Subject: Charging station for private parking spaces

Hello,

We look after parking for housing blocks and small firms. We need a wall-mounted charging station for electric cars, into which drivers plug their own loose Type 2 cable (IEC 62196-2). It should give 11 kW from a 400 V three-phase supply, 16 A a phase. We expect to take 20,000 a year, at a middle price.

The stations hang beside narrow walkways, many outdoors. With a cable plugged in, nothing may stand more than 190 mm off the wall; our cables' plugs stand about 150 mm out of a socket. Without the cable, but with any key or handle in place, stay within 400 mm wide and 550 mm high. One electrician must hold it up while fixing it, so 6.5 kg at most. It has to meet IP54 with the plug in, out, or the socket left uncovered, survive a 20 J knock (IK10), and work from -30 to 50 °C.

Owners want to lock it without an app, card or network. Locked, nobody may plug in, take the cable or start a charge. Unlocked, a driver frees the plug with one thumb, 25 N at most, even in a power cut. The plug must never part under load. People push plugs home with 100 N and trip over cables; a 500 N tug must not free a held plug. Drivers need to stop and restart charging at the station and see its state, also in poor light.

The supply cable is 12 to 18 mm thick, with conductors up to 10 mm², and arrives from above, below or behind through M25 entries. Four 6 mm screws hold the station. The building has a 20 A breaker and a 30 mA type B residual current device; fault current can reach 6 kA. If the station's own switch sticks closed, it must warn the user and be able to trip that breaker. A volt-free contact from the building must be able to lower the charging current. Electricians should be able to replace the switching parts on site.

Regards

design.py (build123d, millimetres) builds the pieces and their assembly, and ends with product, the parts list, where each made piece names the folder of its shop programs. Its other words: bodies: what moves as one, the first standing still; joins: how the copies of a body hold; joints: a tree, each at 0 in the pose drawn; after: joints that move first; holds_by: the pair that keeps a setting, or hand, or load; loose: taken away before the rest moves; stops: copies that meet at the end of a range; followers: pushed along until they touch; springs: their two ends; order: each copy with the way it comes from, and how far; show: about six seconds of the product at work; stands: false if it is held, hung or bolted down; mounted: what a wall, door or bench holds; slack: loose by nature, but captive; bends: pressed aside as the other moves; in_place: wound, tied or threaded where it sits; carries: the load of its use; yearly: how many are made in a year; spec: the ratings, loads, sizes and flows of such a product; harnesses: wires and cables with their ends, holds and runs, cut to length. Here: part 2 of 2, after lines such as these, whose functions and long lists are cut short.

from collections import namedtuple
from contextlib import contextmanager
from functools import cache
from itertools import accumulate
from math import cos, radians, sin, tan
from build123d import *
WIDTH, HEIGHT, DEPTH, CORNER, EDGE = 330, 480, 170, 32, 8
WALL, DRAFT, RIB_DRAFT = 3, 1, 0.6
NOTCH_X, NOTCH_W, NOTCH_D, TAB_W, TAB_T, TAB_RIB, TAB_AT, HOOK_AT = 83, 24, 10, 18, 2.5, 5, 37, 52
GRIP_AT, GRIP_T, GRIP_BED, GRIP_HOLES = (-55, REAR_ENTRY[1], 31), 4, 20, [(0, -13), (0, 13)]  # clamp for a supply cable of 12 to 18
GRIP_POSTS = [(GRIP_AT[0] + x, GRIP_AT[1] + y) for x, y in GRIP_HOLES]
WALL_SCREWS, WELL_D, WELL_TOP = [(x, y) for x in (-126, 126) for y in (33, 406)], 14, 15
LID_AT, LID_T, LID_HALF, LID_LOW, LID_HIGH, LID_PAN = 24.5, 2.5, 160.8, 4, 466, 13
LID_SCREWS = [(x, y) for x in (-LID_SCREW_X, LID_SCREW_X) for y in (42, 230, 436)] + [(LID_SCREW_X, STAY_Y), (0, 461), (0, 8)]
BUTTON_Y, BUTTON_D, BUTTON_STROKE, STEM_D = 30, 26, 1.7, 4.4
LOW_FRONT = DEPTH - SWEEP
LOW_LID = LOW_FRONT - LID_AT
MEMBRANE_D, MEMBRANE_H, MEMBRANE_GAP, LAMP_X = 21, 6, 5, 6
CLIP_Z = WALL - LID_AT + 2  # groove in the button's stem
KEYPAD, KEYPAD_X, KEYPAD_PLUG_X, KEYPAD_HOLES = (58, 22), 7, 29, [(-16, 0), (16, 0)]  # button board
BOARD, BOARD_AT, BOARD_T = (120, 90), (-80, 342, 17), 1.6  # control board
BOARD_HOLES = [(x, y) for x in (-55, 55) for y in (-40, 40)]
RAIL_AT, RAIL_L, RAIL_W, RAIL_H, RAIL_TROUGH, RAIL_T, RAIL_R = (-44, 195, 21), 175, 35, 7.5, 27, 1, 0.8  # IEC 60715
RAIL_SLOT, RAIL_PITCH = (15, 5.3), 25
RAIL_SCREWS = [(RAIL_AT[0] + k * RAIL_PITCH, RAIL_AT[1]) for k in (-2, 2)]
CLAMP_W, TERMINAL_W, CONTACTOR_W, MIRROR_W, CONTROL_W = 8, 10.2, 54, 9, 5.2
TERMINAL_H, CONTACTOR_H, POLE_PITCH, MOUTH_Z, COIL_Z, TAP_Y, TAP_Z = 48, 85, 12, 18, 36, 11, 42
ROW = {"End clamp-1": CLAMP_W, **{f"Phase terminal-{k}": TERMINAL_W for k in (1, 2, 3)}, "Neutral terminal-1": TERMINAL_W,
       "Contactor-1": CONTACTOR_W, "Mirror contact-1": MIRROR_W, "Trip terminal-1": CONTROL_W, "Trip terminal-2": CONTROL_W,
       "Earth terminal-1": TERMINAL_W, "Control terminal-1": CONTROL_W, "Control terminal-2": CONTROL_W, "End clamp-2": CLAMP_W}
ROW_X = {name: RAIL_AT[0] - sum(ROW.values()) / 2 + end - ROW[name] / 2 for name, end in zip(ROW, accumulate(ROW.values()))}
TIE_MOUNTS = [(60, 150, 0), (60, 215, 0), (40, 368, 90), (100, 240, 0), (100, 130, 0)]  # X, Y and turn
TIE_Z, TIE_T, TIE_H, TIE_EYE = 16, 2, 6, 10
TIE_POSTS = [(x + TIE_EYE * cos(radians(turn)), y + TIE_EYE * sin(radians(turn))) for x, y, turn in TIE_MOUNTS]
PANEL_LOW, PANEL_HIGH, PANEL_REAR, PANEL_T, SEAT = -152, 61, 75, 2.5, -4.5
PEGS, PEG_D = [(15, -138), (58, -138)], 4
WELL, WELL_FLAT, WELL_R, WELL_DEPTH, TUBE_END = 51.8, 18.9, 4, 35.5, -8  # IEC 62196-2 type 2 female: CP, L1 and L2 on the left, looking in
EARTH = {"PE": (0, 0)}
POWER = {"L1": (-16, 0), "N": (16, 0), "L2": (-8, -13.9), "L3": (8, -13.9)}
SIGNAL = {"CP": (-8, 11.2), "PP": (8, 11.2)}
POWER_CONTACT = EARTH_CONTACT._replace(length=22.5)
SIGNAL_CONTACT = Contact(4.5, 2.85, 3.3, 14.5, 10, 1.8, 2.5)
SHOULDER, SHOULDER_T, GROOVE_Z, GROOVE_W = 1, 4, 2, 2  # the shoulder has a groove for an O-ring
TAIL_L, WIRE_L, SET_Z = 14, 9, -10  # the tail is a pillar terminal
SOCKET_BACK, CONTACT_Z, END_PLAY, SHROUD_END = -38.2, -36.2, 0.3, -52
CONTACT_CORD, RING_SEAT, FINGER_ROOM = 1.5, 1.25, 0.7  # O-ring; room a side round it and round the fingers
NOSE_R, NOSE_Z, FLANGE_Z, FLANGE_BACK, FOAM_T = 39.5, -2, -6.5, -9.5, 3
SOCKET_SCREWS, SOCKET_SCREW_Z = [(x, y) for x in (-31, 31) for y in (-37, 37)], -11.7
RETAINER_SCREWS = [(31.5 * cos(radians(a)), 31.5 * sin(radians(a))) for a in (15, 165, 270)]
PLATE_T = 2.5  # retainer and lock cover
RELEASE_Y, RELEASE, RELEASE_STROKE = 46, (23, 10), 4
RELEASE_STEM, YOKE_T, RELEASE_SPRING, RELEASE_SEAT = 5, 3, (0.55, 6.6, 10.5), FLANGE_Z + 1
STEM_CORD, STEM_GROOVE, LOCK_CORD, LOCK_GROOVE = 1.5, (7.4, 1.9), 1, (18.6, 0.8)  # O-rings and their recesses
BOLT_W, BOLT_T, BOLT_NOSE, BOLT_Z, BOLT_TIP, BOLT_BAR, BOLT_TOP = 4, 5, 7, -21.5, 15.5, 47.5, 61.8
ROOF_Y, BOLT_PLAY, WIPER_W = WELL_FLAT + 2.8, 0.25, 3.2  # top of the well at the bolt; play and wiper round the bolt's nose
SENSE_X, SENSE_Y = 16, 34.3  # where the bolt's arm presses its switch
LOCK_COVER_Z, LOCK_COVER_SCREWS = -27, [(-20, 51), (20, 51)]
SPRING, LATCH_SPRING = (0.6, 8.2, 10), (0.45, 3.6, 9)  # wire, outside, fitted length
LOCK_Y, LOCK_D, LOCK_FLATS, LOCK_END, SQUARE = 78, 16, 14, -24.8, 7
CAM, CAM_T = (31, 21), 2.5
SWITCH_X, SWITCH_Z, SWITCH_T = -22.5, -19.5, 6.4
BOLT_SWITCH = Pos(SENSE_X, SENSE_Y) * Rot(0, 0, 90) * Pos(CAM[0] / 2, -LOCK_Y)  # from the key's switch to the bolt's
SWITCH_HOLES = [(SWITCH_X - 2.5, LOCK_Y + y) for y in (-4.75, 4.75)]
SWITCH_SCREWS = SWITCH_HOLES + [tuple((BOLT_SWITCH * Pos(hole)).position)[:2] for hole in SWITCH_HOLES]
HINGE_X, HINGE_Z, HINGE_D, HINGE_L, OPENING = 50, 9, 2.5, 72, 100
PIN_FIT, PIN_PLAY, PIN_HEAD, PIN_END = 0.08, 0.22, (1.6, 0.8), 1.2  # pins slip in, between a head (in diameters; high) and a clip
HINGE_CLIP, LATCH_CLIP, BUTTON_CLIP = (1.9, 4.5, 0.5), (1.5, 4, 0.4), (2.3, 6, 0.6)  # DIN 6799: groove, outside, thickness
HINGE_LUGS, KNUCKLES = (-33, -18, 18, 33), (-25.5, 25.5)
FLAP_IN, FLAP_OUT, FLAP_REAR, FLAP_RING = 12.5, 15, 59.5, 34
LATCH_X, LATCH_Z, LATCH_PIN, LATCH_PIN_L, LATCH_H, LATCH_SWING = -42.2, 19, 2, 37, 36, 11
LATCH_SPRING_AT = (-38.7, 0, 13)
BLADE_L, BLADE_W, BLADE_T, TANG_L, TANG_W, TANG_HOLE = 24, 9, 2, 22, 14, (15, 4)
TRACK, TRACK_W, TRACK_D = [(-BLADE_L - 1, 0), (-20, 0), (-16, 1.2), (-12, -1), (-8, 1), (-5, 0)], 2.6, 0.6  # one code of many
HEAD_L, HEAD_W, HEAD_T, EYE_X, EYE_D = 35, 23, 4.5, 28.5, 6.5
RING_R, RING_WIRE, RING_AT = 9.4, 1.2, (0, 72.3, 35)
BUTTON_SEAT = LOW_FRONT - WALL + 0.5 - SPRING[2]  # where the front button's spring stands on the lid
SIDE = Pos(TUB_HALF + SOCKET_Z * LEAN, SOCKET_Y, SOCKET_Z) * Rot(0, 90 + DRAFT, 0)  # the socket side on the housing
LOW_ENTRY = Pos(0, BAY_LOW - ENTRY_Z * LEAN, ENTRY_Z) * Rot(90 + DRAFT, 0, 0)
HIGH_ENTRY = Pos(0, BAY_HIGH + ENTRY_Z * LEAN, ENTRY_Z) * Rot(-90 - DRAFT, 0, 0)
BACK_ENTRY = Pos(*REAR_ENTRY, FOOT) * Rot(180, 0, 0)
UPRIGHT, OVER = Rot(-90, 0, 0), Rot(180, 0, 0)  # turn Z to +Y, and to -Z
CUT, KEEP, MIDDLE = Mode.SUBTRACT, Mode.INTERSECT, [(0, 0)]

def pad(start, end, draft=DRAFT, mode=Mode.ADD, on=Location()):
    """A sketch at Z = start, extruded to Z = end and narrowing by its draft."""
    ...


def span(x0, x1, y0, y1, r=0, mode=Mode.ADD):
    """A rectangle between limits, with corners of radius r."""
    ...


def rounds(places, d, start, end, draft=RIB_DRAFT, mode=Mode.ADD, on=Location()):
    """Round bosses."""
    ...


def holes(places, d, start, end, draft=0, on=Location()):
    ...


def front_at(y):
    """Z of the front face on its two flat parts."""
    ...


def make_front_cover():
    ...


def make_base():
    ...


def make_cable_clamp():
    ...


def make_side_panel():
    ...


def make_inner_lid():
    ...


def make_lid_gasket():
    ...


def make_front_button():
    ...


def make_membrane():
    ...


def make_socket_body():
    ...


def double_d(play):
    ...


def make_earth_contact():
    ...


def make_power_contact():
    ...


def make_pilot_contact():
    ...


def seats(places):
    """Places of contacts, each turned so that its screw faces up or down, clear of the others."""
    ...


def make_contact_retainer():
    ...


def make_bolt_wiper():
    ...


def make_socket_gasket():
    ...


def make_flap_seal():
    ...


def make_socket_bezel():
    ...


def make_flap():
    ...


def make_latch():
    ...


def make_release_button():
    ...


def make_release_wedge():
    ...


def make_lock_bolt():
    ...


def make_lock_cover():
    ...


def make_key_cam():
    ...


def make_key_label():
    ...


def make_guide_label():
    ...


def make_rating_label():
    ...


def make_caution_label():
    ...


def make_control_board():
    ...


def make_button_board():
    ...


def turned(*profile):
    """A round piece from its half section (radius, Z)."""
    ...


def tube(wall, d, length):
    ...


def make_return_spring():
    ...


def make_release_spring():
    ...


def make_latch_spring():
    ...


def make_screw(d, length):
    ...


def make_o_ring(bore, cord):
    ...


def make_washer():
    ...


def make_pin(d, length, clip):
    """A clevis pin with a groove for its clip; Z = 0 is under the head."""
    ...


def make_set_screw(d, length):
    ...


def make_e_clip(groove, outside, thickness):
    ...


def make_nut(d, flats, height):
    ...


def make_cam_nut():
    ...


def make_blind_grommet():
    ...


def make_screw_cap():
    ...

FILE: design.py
def make_tie_mount():
    with BuildPart() as mount:
        with pad(0, TIE_T, 0):
            span(-5, TIE_EYE + 5, -5, 5, 2)
        with pad(TIE_T, TIE_H, 0):
            Rectangle(5, 10)
        with pad(TIE_T, TIE_H - 1.5, 0, CUT):
            Rectangle(5, 6)
        holes([(TIE_EYE, 0)], 3.2, 0, TIE_T)
    return mount.part


def make_lock_body():
    with BuildPart() as body:
        with pad(FLANGE_Z, LOCK_END + 0.3, 0):
            double_d(0)
        rounds(MIDDLE, 20.5, FLANGE_Z, FLANGE_Z + 2, 30)
        holes(MIDDLE, 12.1, 0, LOCK_END)
        holes(MIDDLE, 15.1, 0, FLANGE_Z + 1)
    return body.part


def make_lock_plug():
    with BuildPart() as plug:
        add(turned((0, LOCK_END - 11.5), (2.5, LOCK_END - 11.5), (2.5, LOCK_END), (6, LOCK_END), (6, FLANGE_Z + 1), (7.5, FLANGE_Z + 1), (7.5, FLANGE_Z + 2), (0, FLANGE_Z + 2)))
        with pad(LOCK_END, LOCK_END - CAM_T + 0.2, 0):
            Rectangle(SQUARE, SQUARE)
        with pad(0, -BLADE_L, 0, CUT):
            Rectangle(BLADE_W + 0.2, BLADE_T + 0.2)
    return plug.part


def make_switch():
    with BuildPart() as switch:  # a subminiature case with holes at 9.5
        with pad(SWITCH_Z, SWITCH_Z - SWITCH_T, 0), Locations((SWITCH_X, LOCK_Y)):
            Rectangle(10, 20)
        holes(SWITCH_HOLES, 2.4, SWITCH_Z, SWITCH_Z - SWITCH_T)
        with Locations((SWITCH_X + 3, LOCK_Y, SWITCH_Z - SWITCH_T / 2)):
            Box(6, 4.1, 3.1, mode=CUT)
    return switch.part


def make_switch_plunger():
    with BuildPart() as plunger:
        with pad(SWITCH_Z - SWITCH_T / 2 - 1.5, SWITCH_Z - SWITCH_T / 2 + 1.5, 0):
            span(SWITCH_X + 1, -CAM[0] / 2, LOCK_Y - 2, LOCK_Y + 2, 1.5)
    return plunger.part


@cache
def make_key_blade():
    with BuildPart() as blade:  # the keys come with the lock, cut to its code
        with pad(-BLADE_T / 2, BLADE_T / 2, 0) as flat:
            span(-BLADE_L, 2, -BLADE_W / 2, BLADE_W / 2)
            span(2, TANG_L, -TANG_W / 2, TANG_W / 2)
            fillet(flat.vertices(), 1)
        holes([(TANG_HOLE[0], 0)], TANG_HOLE[1], -BLADE_T, BLADE_T)
        for side in (Location(), OVER):
            with pad(BLADE_T / 2, BLADE_T / 2 - TRACK_D, 0, CUT, side):
                with BuildLine() as track:
                    low = Spline([(x, y - TRACK_W / 2) for x, y in TRACK])
                    high = Spline([(x, y + TRACK_W / 2) for x, y in TRACK])
                    Line(low @ 0, high @ 0)
                    Line(low @ 1, high @ 1)
                make_face(track.edges())
    return blade.part


@cache
def make_key_head():
    with BuildPart() as head:
        with pad(-HEAD_T / 2, HEAD_T / 2, 0) as flat:
            with BuildLine() as edge:
                flank = ThreePointArc((0, HEAD_W / 2 - 1), (12, HEAD_W / 2), (HEAD_L, 5.5))
                Line((0, 0), flank @ 0)
                Line(flank @ 1, (HEAD_L, 0))
                mirror(about=Plane.XZ)
            make_face(edge.edges())
            fillet([v for v in flat.vertices() if abs(v.Y) > 1], 3.5)
        holes([(EYE_X, 0)], EYE_D, -HEAD_T, HEAD_T)
        fillet(head.edges().filter_by(Plane.XY), 1.2)
        for side in (-1, 1):  # windows where the mould holds the blade
            with pad(side * HEAD_T / 2, side * BLADE_T / 2, 10, CUT), Locations((6, 0)):
                SlotOverall(9, 3.5, rotation=90)
        add(make_key_blade(), mode=CUT)
    return head.part


@cache
def make_din_rail():
    x, z = (RAIL_TROUGH - RAIL_T) / 2, RAIL_H - RAIL_T / 2
    with BuildPart() as rail:
        with BuildSketch(Plane.YZ):
            with BuildLine():
                FilletPolyline((-RAIL_W / 2 - 1, z), (-x, z), (-x, RAIL_T / 2), (x, RAIL_T / 2), (x, z), (RAIL_W / 2 + 1, z), radius=RAIL_R + RAIL_T / 2)
                offset(amount=RAIL_T / 2)
            make_face()
            Rectangle(RAIL_W, 4 * RAIL_H, mode=KEEP)
        extrude(amount=RAIL_L / 2, both=True)
        with pad(0, RAIL_T, 0, CUT), GridLocations(RAIL_PITCH, 0, RAIL_L // RAIL_PITCH, 1):
            SlotOverall(*RAIL_SLOT)
    return rail.part


def rail_device(width, height, shoulder, nose, mouths):
    """A unit on a DIN foot (IEC 60715); Z = 0 lies on the rail's lips. mouths: X and Z of its wire entries."""
    with BuildPart() as device:
        with BuildSketch(Plane.YZ):
            span(-height / 2, height / 2, -4, shoulder, 2)
            span(-nose[0] / 2, nose[0] / 2, 5, nose[1], 1)
            span(-RAIL_W / 2 - 0.1, RAIL_W / 2 + 0.1, -RAIL_T - 0.1, 0, mode=CUT)
            grip = RAIL_W / 2 - 1.1
            Polygon((-grip - 1.3, -4), (grip + 1.3, -4), (grip, -1.6), (grip, 0), (-grip, 0), (-grip, -1.6), align=None, mode=CUT)
        extrude(amount=width / 2, both=True)
        for side in (-1, 1) if mouths else ():
            holes([(x, -z) for x, z in mouths], min(6.5, width - 1.6), side * height / 2, side * (height / 2 - 2), on=UPRIGHT)
            holes([(x, side * (height / 2 - 9)) for x, z in mouths if z == MOUTH_Z], min(6, width - 1.6), shoulder, shoulder - 5)
    return device.part


def make_contactor():
    poles = [((k - 1.5) * POLE_PITCH, MOUTH_Z) for k in range(4)]
    return rail_device(CONTACTOR_W, CONTACTOR_H, 44, (45, 60), poles + [(x, COIL_Z) for x, _ in poles[2:]])


def make_mirror_contact():
    return rail_device(MIRROR_W, CONTACTOR_H, 44, (45, 60), [(0, MOUTH_Z), (0, COIL_Z)])


@cache
def make_terminal():
    with BuildPart() as terminal:  # a third clamp, one tier up, takes the board's thin wire by itself
        add(rail_device(TERMINAL_W, TERMINAL_H, 36, (2 * TAP_Y, TAP_Z + 10), [(0, MOUTH_Z)]))
        holes([(0, -TAP_Z)], 6.5, TAP_Y, TAP_Y - 2, on=UPRIGHT)
        holes([(0, TAP_Y - 7)], 6, TAP_Z + 10, TAP_Z + 5)
    return terminal.part


@cache
def make_control_terminal():
    return rail_device(CONTROL_W, TERMINAL_H, 36, (16, 40), [(0, MOUTH_Z)])


# Places in the product
HOUSING = Rot(90, 0, 0)
SOCKET = HOUSING * SIDE
LOCK, PUSH = SOCKET * Pos(0, LOCK_Y), SOCKET * Pos(0, RELEASE_Y)
KEY = LOCK * Plane.ZX.location
SPARE_KEY = SOCKET * Pos(RING_AT) * Pos(0, RING_WIRE / 2 - RING_R - EYE_D / 2 - EYE_X + 0.1) * Rot(0, 0, 90)
BUTTON = HOUSING * Pos(0, BUTTON_Y)
HINGE = SOCKET * Pos(HINGE_X, HINGE_LUGS[-1] + 1.75, HINGE_Z) * UPRIGHT
PIVOT = SOCKET * Pos(LATCH_X, LATCH_H / 2 - PIN_HEAD[1] - 0.15, LATCH_Z) * UPRIGHT
KEYPAD_Z = LOW_LID - MEMBRANE_GAP - BOARD_T


def on_rail(name):
    return HOUSING * Pos(ROW_X[name], RAIL_AT[1], RAIL_AT[2] + RAIL_H)


def in_socket(places, z=0):
    return [SOCKET * seat * Pos(0, 0, CONTACT_Z + z) for seat in seats(places)]


if __name__ == "__main__":
    screw, board_screw, spring = make_screw(3.5, 13), make_screw(2.9, 9.5), make_return_spring()
    assembly = Compound(children=[
        HOUSING * make_base(),  # Base-1
        HOUSING * make_front_cover(),  # Front cover-1
        HOUSING * make_inner_lid(),  # Inner lid-1
        HOUSING * make_lid_gasket(),  # Lid gasket-1
        *[HOUSING * Pos(x, y, front_at(y) - LID_AT + LID_T) * screw for x, y in LID_SCREWS],  # Lid screw
        *[HOUSING * Pos(x, HEIGHT - NOTCH_D + TAB_T, DEPTH - TAB_AT) * UPRIGHT * screw for x in (-NOTCH_X, NOTCH_X)],  # Cover screw
        HOUSING * Pos(GRIP_AT) * make_cable_clamp(),  # Cable clamp-1
        *[HOUSING * Pos(x, y, GRIP_AT[2] + GRIP_T) * make_screw(3.5, 22) for x, y in GRIP_POSTS],  # Clamp screw
        *[HOUSING * entry * make_blind_grommet() for entry in (HIGH_ENTRY, BACK_ENTRY, LOW_ENTRY)],  # Blind grommet
        *[HOUSING * Pos(x, y, WELL_TOP) * make_screw_cap() for x, y in WALL_SCREWS],  # Sealing cap
        BUTTON * Pos(0, 0, LOW_FRONT - WALL) * make_front_button(),  # Front button-1
        BUTTON * Pos(0, 0, LOW_FRONT - WALL + CLIP_Z) * make_e_clip(*BUTTON_CLIP),  # Button clip-1
        BUTTON * Pos(0, 0, BUTTON_SEAT) * spring,  # Return spring-1
        BUTTON * Pos(0, 0, LOW_LID - MEMBRANE_GAP) * make_membrane(),  # Membrane-1
        BUTTON * Pos(0, 0, KEYPAD_Z) * make_button_board(),  # Button board-1
        HOUSING * Pos(BOARD_AT) * make_control_board(),  # Control board-1
        *[HOUSING * Pos(BOARD_AT) * Pos(x, y, BOARD_T) * board_screw for x, y in BOARD_HOLES],  # Board screw
        *[BUTTON * Pos(x, y, KEYPAD_Z) * OVER * board_screw for x, y in KEYPAD_HOLES],  # Board screw
        HOUSING * Pos(RAIL_AT) * make_din_rail(),  # DIN rail-1
        *[HOUSING * Pos(x, y, RAIL_AT[2] + RAIL_T) * make_screw(4.2, 13) for x, y in RAIL_SCREWS],  # Rail screw
        *[HOUSING * Pos(x, y, TIE_Z) * Rot(0, 0, turn) * make_tie_mount() for x, y, turn in TIE_MOUNTS],  # Tie mount
        *[HOUSING * Pos(x, y, TIE_Z + TIE_T) * board_screw for x, y in TIE_POSTS],  # Mount screw
        *[on_rail(f"End clamp-{k}") * rail_device(CLAMP_W, 44, 25, (16, 30), []) for k in (1, 2)],  # End clamp
        *[on_rail(f"Phase terminal-{k}") * make_terminal() for k in (1, 2, 3)],  # Phase terminal
        on_rail("Neutral terminal-1") * make_terminal(),  # Neutral terminal-1
        on_rail("Contactor-1") * make_contactor(),  # Contactor-1
        on_rail("Mirror contact-1") * make_mirror_contact(),  # Mirror contact-1
        *[on_rail(f"Trip terminal-{k}") * make_control_terminal() for k in (1, 2)],  # Trip terminal
        on_rail("Earth terminal-1") * make_terminal(),  # Earth terminal-1
        *[on_rail(f"Control terminal-{k}") * make_control_terminal() for k in (1, 2)],  # Control terminal
        SOCKET * make_side_panel(),  # Side panel-1
        *[SOCKET * Pos(x, y, SEAT - 1.2) * tube(3.6, 11, 1.5) for x, y in PEGS],  # Sealing washer
        *[SOCKET * Pos(x, y, SEAT - 2.5) * tube(3.54, 11, 1.3) for x, y in PEGS],  # Push-on clip
        SOCKET * make_socket_body(),  # Socket body-1
        *[place * make_earth_contact() for place in in_socket(EARTH)],  # Earth contact
        *[place * make_power_contact() for place in in_socket(POWER)],  # Power contact
        *[place * make_pilot_contact() for place in in_socket(SIGNAL)],  # Pilot contact
        *[place * make_o_ring(POWER_CONTACT.sleeve, CONTACT_CORD) for place in in_socket(EARTH | POWER, GROOVE_Z)],  # Contact O-ring
        *[place * make_o_ring(SIGNAL_CONTACT.sleeve, CONTACT_CORD) for place in in_socket(SIGNAL, GROOVE_Z)],  # Pilot O-ring
        *[place * UPRIGHT * Pos(0, 0, 4.8) * make_set_screw(POWER_CONTACT.screw, 4) for place in in_socket(EARTH | POWER, SET_Z)],  # Contact screw
        *[place * UPRIGHT * Pos(0, 0, 3.2) * make_set_screw(SIGNAL_CONTACT.screw, 3) for place in in_socket(SIGNAL, SET_Z)],  # Pilot screw
        SOCKET * make_contact_retainer(),  # Contact retainer-1
        *[SOCKET * Pos(x, y, SOCKET_BACK - PLATE_T) * OVER * screw for x, y in RETAINER_SCREWS],  # Retainer screw
        SOCKET * Pos(0, 0, FLANGE_Z) * make_socket_gasket(),  # Socket gasket-1
        *[SOCKET * Pos(x, y, SOCKET_SCREW_Z) * OVER * screw for x, y in SOCKET_SCREWS],  # Socket screw
        SOCKET * Pos(0, 0, NOSE_Z) * make_flap_seal(),  # Flap seal-1
        SOCKET * make_socket_bezel(),  # Socket bezel-1
        SOCKET * make_flap(),  # Flap-1
        HINGE * make_pin(HINGE_D, HINGE_L, HINGE_CLIP),  # Hinge pin-1
        HINGE * Pos(0, 0, PIN_END - HINGE_L) * Rot(0, 0, 180) * make_e_clip(*HINGE_CLIP),  # Hinge clip-1
        SOCKET * make_latch(),  # Latch-1
        PIVOT * make_pin(LATCH_PIN, LATCH_PIN_L, LATCH_CLIP),  # Latch pin-1
        PIVOT * Pos(0, 0, PIN_END - LATCH_PIN_L) * make_e_clip(*LATCH_CLIP),  # Latch clip-1
        SOCKET * Pos(LATCH_SPRING_AT) * make_latch_spring(),  # Latch spring-1
        PUSH * make_release_button(),  # Release button-1
        PUSH * Pos(0, 0, FLANGE_Z - STEM_GROOVE[1] + STEM_CORD / 2) * make_o_ring(RELEASE_STEM, STEM_CORD),  # Stem O-ring-1
        PUSH * Pos(0, 0, FLANGE_Z) * make_washer(),  # Stem washer-1
        PUSH * Pos(0, 0, RELEASE_SEAT) * make_release_spring(),  # Release spring-1
        PUSH * make_release_wedge(),  # Release wedge-1
        PUSH * Pos(0, 0, FLANGE_BACK - YOKE_T) * OVER * make_screw(2.2, 9.5),  # Wedge screw-1
        SOCKET * Pos(0, ROOF_Y) * UPRIGHT * make_bolt_wiper(),  # Bolt wiper-1
        SOCKET * make_lock_bolt(),  # Lock bolt-1
        SOCKET * Pos(0, BOLT_BAR, BOLT_Z) * UPRIGHT * spring,  # Return spring-2
        SOCKET * make_lock_cover(),  # Lock cover-1
        *[SOCKET * Pos(x, y, LOCK_COVER_Z - PLATE_T) * OVER * screw for x, y in LOCK_COVER_SCREWS],  # Lock cover screw
        LOCK * Pos(0, 0, FLANGE_Z - LOCK_GROOVE[1] / 2) * make_o_ring(LOCK_D, LOCK_CORD),  # Lock O-ring-1
        LOCK * make_lock_body(),  # Lock body-1
        LOCK * make_lock_plug(),  # Lock plug-1
        LOCK * Pos(0, 0, FLANGE_BACK - 3) * make_nut(LOCK_D, 19, 3),  # Lock nut-1
        LOCK * make_key_cam(),  # Key cam-1
        LOCK * Pos(0, 0, LOCK_END - CAM_T - 1) * make_washer(),  # Cam washer-1
        LOCK * Pos(0, 0, LOCK_END - CAM_T - 1) * OVER * make_cam_nut(),  # Cam nut-1
        SOCKET * make_switch(),  # Key switch-1
        SOCKET * BOLT_SWITCH * make_switch(),  # Bolt switch-1
        *[SOCKET * place * make_switch_plunger() for place in (Location(), BOLT_SWITCH)],  # Switch plunger
        *[SOCKET * Pos(x, y, SWITCH_Z - SWITCH_T) * OVER * make_screw(2.2, 13) for x, y in SWITCH_SCREWS],  # Switch screw
        LOCK * make_key_label(),  # Key label-1
        SOCKET * make_rating_label(),  # Rating label-1
        SOCKET * make_guide_label(),  # Guide label-1
        SOCKET * Pos(0, 0, FLAP_OUT) * make_caution_label(),  # Caution label-1
        *[place * make_key_blade() for place in (KEY, SPARE_KEY)],  # Key blade
        *[place * make_key_head() for place in (KEY, SPARE_KEY)],  # Key head
        SOCKET * Pos(RING_AT) * Rot(0, 90, 0) * Torus(RING_R, RING_WIRE / 2),  # Key ring-1
    ])


def at(frame, *point):
    """A point of the housing or the socket side, in the product."""
    return [round(v, 3) for v in (frame * Pos(*point)).position]


def copies(name, last, first=1):
    return [f"{name}-{k}" for k in range(first, last + 1)]


def made(name, material, finish, **more):
    return {name: {"folder": name.lower().replace(" ", "_"), "material": material, "finish": finish, **more}}


def thread(male, d, pitch, start, end):
    return [{"male": male, "d": d, "pitch": pitch, "from": [0, 0, start], "to": [0, 0, end]}]


def put(names, way, travel):
    return {"put": [names] if isinstance(names, str) else names, "from": way, "travel": travel}


OUT = [cos(radians(DRAFT)), sin(radians(DRAFT)), 0]
IN, RIGHT, FRONT, REAR, UP, DOWN = [-v for v in OUT], [1, 0, 0], [0, -1, 0], [0, 1, 0], [0, 0, 1], [0, 0, -1]
GREY, GREEN, BLACK = "#383e44 plastic", "#2fcf6c plastic", "black plastic"
CAM_LOCK, MICROSWITCH = "weatherproof cam lock 16 mm, quarter turn", "sealed long-stroke microswitch 12 V, 1 mA to 2 A, 3 mm travel, with leads"
LABELS = ["Key label", "Rating label", "Guide label", "Caution label"]
RAIL_UNITS = list(ROW)[1:-1]
CODED_KEY = "coded key with a green head, supplied with the cam lock"


def fork(x, y, z, along):
    return {"at": at(HOUSING, x, y, z), "along": along}


def tie(number, bundle):
    x, y, turn = TIE_MOUNTS[number - 1]
    return {"tie": f"Tie mount-{number}", **fork(x, y, TIE_Z + TIE_H + bundle / 2, RIGHT if turn else UP)}


def clamps(name, y, z=MOUTH_Z, x=0):
    """Screw clamps of a rail unit, which take ferrules."""
    return {"on": name, "by": "ferrule", "at": at(on_rail(name), x, y, z), "out": UP if y > 0 else DOWN, "row": RIGHT, "pitch": POLE_PITCH}


def tails(name, places):
    """The pillar terminals of the socket's contacts."""
    return {net: {"on": f"{name}-{k}", "by": "ferrule", "at": at(SOCKET, x, y, CONTACT_Z - TAIL_L), "out": IN} for k, (net, (x, y)) in enumerate(places.items(), 1)}


def leads(name, place):
    return {"on": name, "by": "lead", "at": at(place, SWITCH_X + 2, LOCK_Y, SWITCH_Z - SWITCH_T), "out": IN, "row": UP, "pitch": 2}


def header(ref):
    return {"board": "Control board-1", "ref": ref}


POLES = {"L1": "brown", "L2": "black", "L3": "grey", "N": "blue"}
BUTTON_WIRES = {"+5V": "red", "BUTTON": "white", "LAMP_G": "green", "LAMP_R": "orange", "GND": "black"}
HARNESSES = [  # the fitter's supply cable goes under the cable clamp to the lower clamps of the terminals; one wire to a clamp
    {"name": "Feed", "after": "Board screw-1",
     "ends": {**{net: clamps(name, TERMINAL_H / 2) for net, name in zip(POLES, RAIL_UNITS)}, "line": clamps("Contactor-1", CONTACTOR_H / 2)},
     "holds": {"fork": fork(-92, 260, 46, UP)},
     "runs": [*[[net, length, "fork"] for net, length in zip(POLES, (41, 38, 38, 42))], ["fork", 115, [-68, -50, 295], "line"]],
     "wires": [[net, f"{net}.1", f"line.{k}", f"4 mm2 {colour}", 16] for k, (net, colour) in enumerate(POLES.items(), 1)]},
    {"name": "Mains", "after": "Board screw-1",
     "ends": {"L1": clamps("Phase terminal-1", TAP_Y, TAP_Z), "N": clamps("Neutral terminal-1", TAP_Y, TAP_Z), "mains": header("J1")},
     "holds": {"fork": fork(-102, 255, 70, UP)},
     "runs": [["L1", 46, "fork"], ["N", 55, "fork"], ["fork", 75, "mains"]],
     "wires": [["L1", "L1.1", "mains.2", "1 mm2 brown", 0.1], ["N", "N.1", "mains.1", "1 mm2 blue", 0.1]]},
    {"name": "Outlet", "after": "Board screw-1",
     "ends": {"load": clamps("Contactor-1", -CONTACTOR_H / 2), "earth": clamps("Earth terminal-1", TERMINAL_H / 2),
              **tails("Earth contact", EARTH), **tails("Power contact", POWER)},
     "holds": {"t1": tie(1, 10.4), "t2": tie(2, 10.4), "power": fork(53, 292, 82, RIGHT)},
     "runs": [["load", 160, [10, -38, 108], "t1", 67, "t2", 108, "power"], ["earth", 108, "power"], *[["power", 48, net] for net in EARTH | POWER]],
     "wires": [*[[f"{net}_OUT", f"load.{k}", f"{net}.1", f"4 mm2 {colour}", 16] for k, (net, colour) in enumerate(POLES.items(), 1)],
               ["PE", "earth.1", "PE.1", "4 mm2 green-yellow"]]},
    {"name": "Pilot", "after": "Board screw-1",
     "ends": {"earth": clamps("Earth terminal-1", TAP_Y, TAP_Z), "pilot": header("J3"), **tails("Pilot contact", SIGNAL)},
     "holds": {"signal": fork(58, 316, 84, RIGHT)},
     "runs": [["earth", 175, "pilot"], ["pilot", 125, "signal"], *[["signal", 40, net] for net in SIGNAL]],
     "wires": [["PE>GND", "earth.1", "pilot.3", "1 mm2 green-yellow"],
               ["CP", "pilot.1", "CP.1", "0.5 mm2 600 V red", 0.02], ["PP", "pilot.2", "PP.1", "0.5 mm2 600 V white", 0.02]]},
    {"name": "Coil", "after": "Board screw-1",
     "ends": {"driver": header("J2"), "coil": clamps("Contactor-1", CONTACTOR_H / 2, COIL_Z, POLE_PITCH),
              "mirror": clamps("Mirror contact-1", CONTACTOR_H / 2, (MOUTH_Z + COIL_Z) / 2) | {"row": FRONT, "pitch": COIL_Z - MOUTH_Z}},
     "holds": {"fork": fork(-24, 285, 66, UP)},
     "runs": [["coil", 45, "fork"], ["mirror", 48, "fork"], ["fork", 52, "driver"]],
     "wires": [["GND", "driver.1", "mirror.1", "0.5 mm2 600 V black", 0.01], ["MIRROR", "driver.2", "mirror.2", "0.5 mm2 600 V white", 0.01],
               ["COIL", "driver.3", "coil.1", "0.5 mm2 600 V violet", 0.25], ["BOLTED", "driver.4", "coil.2", "0.5 mm2 600 V red", 0.25]]},
    {"name": "Trip", "after": "Board screw-1",  # a dry contact for the shunt release of the building's breaker
     "ends": {"relay": header("J8"), **{f"x{k}": clamps(f"Trip terminal-{k}", TERMINAL_H / 2) for k in (1, 2)}},
     "holds": {"fork": fork(-2, 250, 40, UP)},
     "runs": [["x1", 29, "fork"], ["x2", 28, "fork"], ["fork", 108, [-45, -24, 272], "relay"]],
     "wires": [["TRIP_A", "relay.1", "x1.1", "1 mm2 orange", 0.5], ["TRIP_B", "relay.3", "x2.1", "1 mm2 orange", 0.5]]},
    {"name": "Limit", "after": "Board screw-1",
     "ends": {"input": header("J6"), **{f"x{k}": clamps(f"Control terminal-{k}", TERMINAL_H / 2) for k in (1, 2)}},
     "holds": {"fork": fork(18, 250, 38, UP)},
     "runs": [["x1", 29, "fork"], ["x2", 29, "fork"], {"via": ["fork", 98, "input"], "cover": "grey sleeve"}],
     "wires": [["LIMIT", "input.1", "x1.1", "AWG24 violet", 0.01], ["GND", "input.2", "x2.1", "AWG24 black", 0.01]]},
    {"name": "Key", "after": "Board screw-1",
     "ends": {"input": header("J4"), "key": leads("Key switch-1", SOCKET), "bolt": leads("Bolt switch-1", SOCKET * BOLT_SWITCH)},
     "holds": {"t3": tie(3, 4)},
     "runs": [{"via": via, "cover": "grey sleeve"} for via in (["input", 85, "t3", 135, "key"], ["t3", 112, "bolt"])],
     "wires": [["KEY", "input.1", "key.1", "AWG24 yellow", 0.01], ["GND", "input.2", "key.2", "AWG24 black", 0.01],
               ["+12V", "input.3", "bolt.1", "AWG24 red", 0.25], ["BOLTED", "input.4", "bolt.2", "AWG24 white", 0.25]]},
    {"name": "Button", "after": "Board screw-1",
     "ends": {"control": header("J5"), "button": {"board": "Button board-1", "ref": "J1"}},
     "holds": {"t4": tie(4, 4.6), "t5": tie(5, 4.6)},
     "runs": [{"via": ["control", 188, "t4", 112, "t5", 300, [40, -95, 170], "button"], "cover": "grey sleeve"}],
     "wires": [[net, f"control.{k}", f"button.{k}", f"AWG24 {colour}", 0.03] for k, (net, colour) in enumerate(BUTTON_WIRES.items(), 1)]},
]

product = {
    "name": "Wall-mounted EV charging station",
    "yearly": 20000,
    "pieces": {  # outer plastics are UV-stabilised, foam is closed-cell, the front button translucent, the controller without its program
        **made("Base", "PC V0", GREY), **made("Front cover", "PC", "#f4f4f2 plastic"), **made("Side panel", "PC V0", GREY),
        **made("Inner lid", "PC V0", GREY), **made("Lid gasket", "foam", "black rubber"),
        **made("Front button", "PC", "#ececec plastic"), **made("Membrane", "silicone", "clear"),
        **made("Return spring", "stainless steel 304", "stainless steel"), **made("Latch spring", "stainless steel 304", "stainless steel"),
        **made("Control board", "FR4", "green"), **made("Button board", "FR4", "green"),
        **made("Cable clamp", "PA6-GF30 V0", BLACK), **made("Bolt wiper", "foam", "black rubber"),
        **made("Socket body", "PA6-GF30 V0", BLACK), **made("Contact retainer", "PA6-GF30 V0", BLACK),
        **made("Earth contact", "phosphor bronze", "silver"), **made("Power contact", "phosphor bronze", "silver"),
        **made("Pilot contact", "phosphor bronze", "gold"),
        **made("Socket gasket", "foam", "black rubber"), **made("Flap seal", "rubber EPDM", "black rubber"),
        **made("Socket bezel", "PC", GREY), **made("Flap", "PC", GREY), **made("Latch", "PC", GREEN),
        **made("Release button", "acetal (POM)", GREEN), **made("Release wedge", "acetal (POM)", "white plastic"),
        **made("Release spring", "stainless steel 304", "stainless steel"), **made("Lock bolt", "PBT-GF30", BLACK),
        **made("Lock cover", "PA6-GF30 V0", BLACK), **made("Key cam", "acetal (POM)", "white plastic"),
        **made("Key label", "PET", "white plastic"), **made("Caution label", "PET", "white plastic"),
        **made("Guide label", "PET", "#22262b plastic"), **made("Rating label", "PET", "light grey plastic"),
        "Key blade": {"bought": CODED_KEY, "material": "nickel silver", "finish": "nickel"}, "Key head": {"bought": CODED_KEY, "material": "PA6", "finish": GREEN},
        "DIN rail": {"bought": "slotted DIN rail 35 x 7.5, cut to 175", "material": "galvanised steel DX51D", "finish": "zinc steel"},
        **{name: {"bought": "TAPPING 3.5x13", "material": "stainless steel 304"} for name in ("Lid screw", "Cover screw", "Socket screw", "Retainer screw", "Lock cover screw")},
        "Board screw": {"bought": "TAPPING 2.9x9.5"}, "Rail screw": {"bought": "TAPPING 4.2x13"}, "Switch screw": {"bought": "TAPPING 2.2x13"},
        "Mount screw": {"bought": "TAPPING 2.9x9.5"}, "Clamp screw": {"bought": "TAPPING 3.5x22"},
        "Contact screw": {"bought": "ISO4026 M3x4", "material": "stainless steel 304"}, "Pilot screw": {"bought": "ISO4026 M2.5x3", "material": "stainless steel 304"},
        "Contact O-ring": {"bought": "ORING 7.5x1.5", "material": "silicone"}, "Pilot O-ring": {"bought": "ORING 4.5x1.5", "material": "silicone"},
        **{f"{name} clip": {"bought": f"DIN6799 {clip[0]}", "material": "stainless spring steel 301"}
           for name, clip in (("Hinge", HINGE_CLIP), ("Latch", LATCH_CLIP), ("Button", BUTTON_CLIP))},
        "Hinge pin": {"bought": "grooved clevis pin 2.5 x 72", "material": "stainless steel 304", "finish": "stainless steel"},
        "Latch pin": {"bought": "grooved clevis pin 2 x 37", "material": "stainless steel 304", "finish": "stainless steel"},
        "Wedge screw": {"bought": "TAPPING 2.2x9.5"}, "Stem washer": {"bought": "ISO7089 M5", "material": "stainless steel 304"},
        "Stem O-ring": {"bought": "ORING 5x1.5", "material": "silicone"}, "Lock O-ring": {"bought": "ORING 16x1", "material": "rubber EPDM"},
        "Cam washer": {"bought": "ISO7089 M5"}, "Cam nut": {"bought": "ISO7040 M5"},

        "Push-on clip": {"bought": "push-on clip for a 4 mm peg", "material": "stainless spring steel 301", "finish": "stainless steel", "grams": 0.3},
        "Sealing washer": {"bought": "rubber washer 3.8 x 11 x 1.5", "material": "rubber EPDM", "finish": "black rubber"},
        "Tie mount": {"bought": "screw-on cable tie mount 20 x 10", "material": "PA6", "finish": "white plastic", "grams": 1},
        "Key ring": {"bought": "split ring 20 mm", "material": "stainless steel 304", "finish": "nickel"},
        "Blind grommet": {"bought": "membrane grommet M25, IP65, for cables of 11 to 18", "material": "rubber EPDM", "finish": "black rubber", "grams": 3},
        "Sealing cap": {"bought": "sealing cap 14 mm", "material": "rubber EPDM", "finish": "black rubber", "grams": 1},
        "Lock body": {"bought": CAM_LOCK, "material": "zinc", "finish": "chrome", "grams": 14, "threads": thread(True, LOCK_D, 1, FLANGE_Z, LOCK_END + 0.3)},
        "Lock plug": {"bought": CAM_LOCK, "material": "zinc", "finish": "chrome", "grams": 14, "threads": thread(True, 5, 0.8, LOCK_END - CAM_T, LOCK_END - 11.5)},
        "Lock nut": {"bought": "panel nut M16 x 1", "material": "brass C360", "finish": "nickel", "grams": 3, "threads": thread(False, LOCK_D, 1, 0, 3)},
        **{name: {"bought": MICROSWITCH, "material": "PBT-GF30", "finish": BLACK, "grams": 3} for name in ("Key switch", "Bolt switch")},
        "Switch plunger": {"bought": MICROSWITCH, "material": "PBT-GF30", "finish": "red plastic", "grams": 0.1},
        "Contactor": {"bought": "modular contactor 4-pole 400 V 40 A, coil 12 V DC 3 W", "material": "PA6 V0", "finish": "light grey plastic", "grams": 390},
        "Mirror contact": {"bought": "auxiliary block for the contactor, one NC mirror contact, gold plated", "material": "PA6 V0", "finish": "light grey plastic", "grams": 30},
        "Trip terminal": {"bought": "rail terminal block 2.5 mm2, red", "material": "PA6 V0", "finish": "red plastic", "grams": 8},
        "Phase terminal": {"bought": "three-clamp rail terminal block 0.5 to 10 mm2 800 V 57 A, grey", "material": "PA6 V0", "finish": "grey plastic", "grams": 28},
        "Neutral terminal": {"bought": "three-clamp rail terminal block 0.5 to 10 mm2 800 V 57 A, blue", "material": "PA6 V0", "finish": "blue plastic", "grams": 28},
        "Control terminal": {"bought": "rail terminal block 2.5 mm2, orange", "material": "PA6 V0", "finish": "orange plastic", "grams": 8},
        "Earth terminal": {"bought": "three-clamp rail earth terminal block 0.5 to 10 mm2", "material": "PA6 V0", "finish": "#a6c832 plastic", "grams": 40},
        "End clamp": {"bought": "rail end clamp 8 mm", "material": "PA6 V0", "finish": "grey plastic", "grams": 8},
    },
    "bodies": {
        "housing": ["Base-1"], "flap": ["Flap-1", "Latch spring-1", "Caution label-1"], "latch": ["Latch-1", "Latch pin-1", "Latch clip-1"],
        "release": ["Release button-1", "Release wedge-1", "Wedge screw-1"],
        "bolt": ["Lock bolt-1"], "cylinder": ["Lock plug-1", "Key cam-1", "Cam washer-1", "Cam nut-1"], "plunger": ["Switch plunger-1"],
        "key": ["Key blade-1", "Key head-1", "Key ring-1"], "spare key": ["Key blade-2", "Key head-2"],  # the ring swings freely in both eyes
        "bolt plunger": ["Switch plunger-2"], "button": ["Front button-1", "Button clip-1"]},
    "joins": [
        ["Lid gasket-1", "Inner lid-1", "glue"], ["Front cover-1", "Base-1", "snap"], ["Bolt wiper-1", "Socket body-1", "glue"],
        ["Hinge clip-1", "Hinge pin-1", "snap"], ["Latch clip-1", "Latch pin-1", "snap"], ["Button clip-1", "Front button-1", "snap"],
        ["Key ring-1", "Key head-1", "linked"],
        *[[name, "Base-1", "snap"] for name in copies("Blind grommet", 3)], *[[name, "Base-1", "press"] for name in copies("Sealing cap", 4)],
        *[[name, "Side panel-1", "press"] for name in copies("Push-on clip", 2)],  # their sprung teeth bite into the pegs
        *[[name, "DIN rail-1", "clamp"] for name in copies("End clamp", 2)], *[[name, "DIN rail-1", "snap"] for name in RAIL_UNITS],
        ["Key label-1", "Base-1", "glue"], ["Rating label-1", "Base-1", "glue"], ["Guide label-1", "Side panel-1", "glue"], ["Caution label-1", "Flap-1", "glue"]],
    "joints": [
        {"name": "flap", "type": "hinge", "on": "housing", "moves": "flap", "at": at(SOCKET, HINGE_X, 0, HINGE_Z), "axis": UP,
         "range": [0, OPENING], "after": {"latch": LATCH_SWING}, "holds_by": ["Latch-1", "Socket bezel-1"]},
        {"name": "latch", "type": "hinge", "on": "flap", "moves": "latch", "at": at(SOCKET, LATCH_X, 0, LATCH_Z), "axis": UP, "range": [0, LATCH_SWING]},
        {"name": "release", "type": "slide", "on": "housing", "moves": "release", "at": at(PUSH, 0, 0, 0), "axis": IN, "range": [0, RELEASE_STROKE]},
        # an entering plug lifts the bolt too; with the key upright the cam stops bolt and release after 0.7
        {"name": "bolt", "type": "slide", "on": "housing", "moves": "bolt", "at": at(SOCKET, 0, BOLT_BAR, BOLT_Z), "axis": UP, "range": [0, RELEASE_STROKE]},
        {"name": "lock", "type": "hinge", "on": "housing", "moves": "cylinder", "at": at(LOCK, 0, 0, FLANGE_BACK), "axis": IN, "range": [0, 90],
         "holds_by": ["Lock plug-1", "Lock body-1"]},
        {"name": "plunger", "type": "slide", "on": "housing", "moves": "plunger", "at": at(LOCK, SWITCH_X + 3, 0, SWITCH_Z - SWITCH_T / 2),
         "axis": [-OUT[1], OUT[0], 0], "range": [0, 2]},
        {"name": "bolt plunger", "type": "slide", "on": "housing", "moves": "bolt plunger", "at": at(SOCKET, SENSE_X, SENSE_Y - 4, SWITCH_Z - SWITCH_T / 2),
         "axis": UP, "range": [0, 2]},
        # the key is out after 20, at either end of its turn; the rest takes it clear of the flap
        {"name": "key", "type": "slide", "on": "cylinder", "moves": "key", "at": at(LOCK, 0, 0, FLANGE_BACK), "axis": OUT, "range": [0, 120], "loose": True},
        {"name": "spare key", "type": "hinge", "on": "key", "moves": "spare key", "at": at(SOCKET * Pos(RING_AT), 0, -RING_R, 0), "axis": OUT, "slack": True},
        {"name": "button", "type": "slide", "on": "housing", "moves": "button", "at": at(BUTTON, 0, 0, LOW_FRONT), "axis": REAR, "range": [0, BUTTON_STROKE]}],
    "stops": [  # a flap that is forced past its stop leans on the building's wall with its latch
        {"joint": "flap", "at": 0, "between": ["Flap-1", "Flap seal-1"]}, {"joint": "flap", "at": OPENING, "between": ["Flap-1", "Socket bezel-1"]},
        {"joint": "latch", "at": 0, "between": ["Latch-1", "Flap-1"]}, {"joint": "latch", "at": LATCH_SWING, "between": ["Latch-1", "Flap-1"]},
        {"joint": "release", "at": 0, "between": ["Release wedge-1", "Socket body-1"]},
        {"joint": "release", "at": RELEASE_STROKE, "between": ["Release button-1", "Stem washer-1"]},
        {"joint": "button", "at": 0, "between": ["Front button-1", "Front cover-1"]},
        {"joint": "button", "at": BUTTON_STROKE, "between": ["Front button-1", "Inner lid-1"]}],
    "followers": [{"joint": "bolt", "between": ["Lock bolt-1", "Release wedge-1"], "toward": -1},
                  {"joint": "plunger", "between": ["Switch plunger-1", "Key cam-1"], "toward": 1},
                  {"joint": "bolt plunger", "between": ["Switch plunger-2", "Lock bolt-1"], "toward": 1}],
    "bends": [["Membrane-1", "Front button-1"]],
    "springs": [
        {"copy": "Return spring-1", "from": ["housing", at(BUTTON, 0, 0, BUTTON_SEAT)], "to": ["button", at(BUTTON, 0, 0, BUTTON_SEAT + SPRING[2])]},
        {"copy": "Return spring-2", "from": ["bolt", at(SOCKET, 0, BOLT_BAR, BOLT_Z)], "to": ["housing", at(SOCKET, 0, BOLT_BAR + SPRING[2], BOLT_Z)]},
        {"copy": "Release spring-1", "from": ["housing", at(PUSH, 0, 0, RELEASE_SEAT)], "to": ["release", at(PUSH, 0, 0, RELEASE_SEAT + RELEASE_SPRING[2])]},
        {"copy": "Latch spring-1", "from": ["flap", at(SOCKET, *LATCH_SPRING_AT)], "to": ["latch", at(SOCKET * Pos(LATCH_SPRING_AT), 0, 0, LATCH_SPRING[2])]}],
    "harnesses": HARNESSES,
    "order": [
        {"put": ["Base-1"]},
        put("Blind grommet-1", UP, 50), put("Blind grommet-2", REAR, 20), put("Blind grommet-3", DOWN, 50),
        put([*copies("Sealing cap", 4), *copies("Tie mount", 5), "Cable clamp-1"], FRONT, 150),  # the fitter lifts the caps to drive the wall screws
        put(copies("Mount screw", 5) + copies("Clamp screw", 2), FRONT, 150),
        put("Side panel-1", OUT, 40), put(copies("Sealing washer", 2), IN, 20), put(copies("Push-on clip", 2), IN, 20),
        {"group": "socket", "steps": [
            {"put": ["Socket body-1"]}, put("Stem O-ring-1", OUT, 30), put("Stem washer-1", OUT, 30), put("Release spring-1", OUT, 30),
            put("Release button-1", OUT, 30), put("Release wedge-1", IN, 50), put("Wedge screw-1", IN, 50),
            put("Bolt wiper-1", IN, 40), put(["Bolt switch-1", "Switch plunger-2"], IN, 30), put(copies("Switch screw", 4, 3), IN, 30),
            {"group": "bolt", "steps": [{"put": ["Lock bolt-1"]}, put("Return spring-2", UP, 25)]},
            {"put": ["@bolt"], "path": [[0, 0, 10], [40 * v for v in IN]]},
            put("Lock cover-1", IN, 30), put(copies("Lock cover screw", 2), IN, 30),
            {"group": "contacts", "steps": [{"put": ["Earth contact-1", *copies("Power contact", 4), *copies("Pilot contact", 2)]},
                                            put(copies("Contact O-ring", 5) + copies("Pilot O-ring", 2), OUT, 30)]},
            put("@contacts", IN, 50), put("Contact retainer-1", IN, 40), put(copies("Retainer screw", 3), IN, 30),
            put(copies("Contact screw", 3) + copies("Pilot screw", 2), UP, 20), put(copies("Contact screw", 5, 4), DOWN, 20),
            put("Lock O-ring-1", OUT, 20), put(["Lock body-1", "Lock plug-1"], OUT, 50), put("Lock nut-1", IN, 40),
            put("Key cam-1", IN, 30), put("Cam washer-1", IN, 20), put("Cam nut-1", IN, 20),
            put(["Key switch-1", "Switch plunger-1"], IN, 30), put(copies("Switch screw", 2), IN, 30), put("Socket gasket-1", OUT, 30)]},
        put("@socket", IN, 60), put("Flap seal-1", OUT, 30),
        {"group": "flap", "steps": [
            {"put": ["Flap-1"]}, put("Latch spring-1", OUT, 20), put("Latch-1", OUT, 30), put("Latch pin-1", UP, 50), put("Latch clip-1", FRONT, 20),
            {"put": ["Socket bezel-1"], "path": [[0, 1.8, 0], [30 * v for v in IN]]}, put("Hinge pin-1", UP, 100), put("Hinge clip-1", REAR, 20)]},
        put("@flap", OUT, 40), put(copies("Socket screw", 4), IN, 60),
        put("DIN rail-1", FRONT, 150), put(copies("Rail screw", 2), FRONT, 150),
        *[put(name, FRONT, 150) for name in RAIL_UNITS],  # each is hooked on one lip and swung on to the other
        *[{"put": [name], "path": [[way, 0, 0], [0, -150, 0]]} for name, way in (("End clamp-1", -21), ("End clamp-2", 21))],
        put("Control board-1", FRONT, 150), put(copies("Board screw", 4), FRONT, 150),
        {"group": "lid", "steps": [{"put": ["Inner lid-1"]}, put("Lid gasket-1", REAR, 80), put("Return spring-1", FRONT, 30), put("Front button-1", FRONT, 40),
                                   put("Button clip-1", REAR, 20), put("Membrane-1", REAR, 20),
                                   put("Button board-1", REAR, 20), put(copies("Board screw", 6, 5), REAR, 20)]},
        put("@lid", FRONT, 100), put(copies("Lid screw", len(LID_SCREWS)), FRONT, 30),
        put("Front cover-1", FRONT, 120), put(copies("Cover screw", 2), UP, 30), put([f"{name}-1" for name in LABELS], OUT, 30),
        {"group": "keys", "steps": [{"put": ["Key blade-1", "Key head-1"]}, put(["Key blade-2", "Key head-2"], DOWN, 30), {"put": ["Key ring-1"], "in_place": "opened"}]},
        put("@keys", OUT, 50)],
    "show": [
        {"move": {"lock": 90, "spare key": 90}, "seconds": 0.7}, {"move": {"lock": 0, "spare key": 0}, "seconds": 0.7}, {"move": {"key": 120}, "seconds": 0.7},
        {"move": {"latch": LATCH_SWING}, "seconds": 0.3}, {"move": {"flap": OPENING}, "seconds": 1.2}, {"move": {"latch": 0}, "seconds": 0.2},
        {"move": {"button": BUTTON_STROKE}, "seconds": 0.2}, {"move": {"button": 0}, "seconds": 0.2}, {"light": True, "seconds": 1},
        {"move": {"release": RELEASE_STROKE}, "seconds": 0.5}, {"move": {"release": 0}, "seconds": 0.4}],
    "stands": False,
    "mounted": ["Base-1"],
    "carries": [{"on": ["Socket body-1"], "newtons": 100, "way": IN}],  # pushing the plug home
    # the width is the housing's 330 and the key in its lock; ka is conditional on the building's 20 A breaker and type B RCD;
    "spec": {"size": [359, DEPTH, HEIGHT], "volts": 400, "amps": 16, "hz": 50, "ka": 6, "watts": 11000, "watts_lost": 8, "ip": 54,
             "use": "outdoor", "celsius": [-30, 50], "ambient": 55, "grams": 5600,
             "loads": [{"on": "Lock bolt-1", "newtons": 500, "way": OUT, "at": at(SOCKET, 0, BOLT_TIP + 1.5, BOLT_Z - BOLT_T / 2)}],  # a tug on the locked plug
             "mates": [["Socket body-1", "type 2 female", at(SOCKET, 0, 0, TUBE_END), OUT], ["DIN rail-1", "DIN rail"], ["Contactor-1", "DIN foot"],
                       ["Base-1", "gland hole M25", at(HOUSING * LOW_ENTRY, 0, 0, 0), [0, OUT[1], -OUT[0]]]],
             "work": [{"drive": "release", "by": "finger", "out": "bolt", "travel": RELEASE_STROKE}]},
}
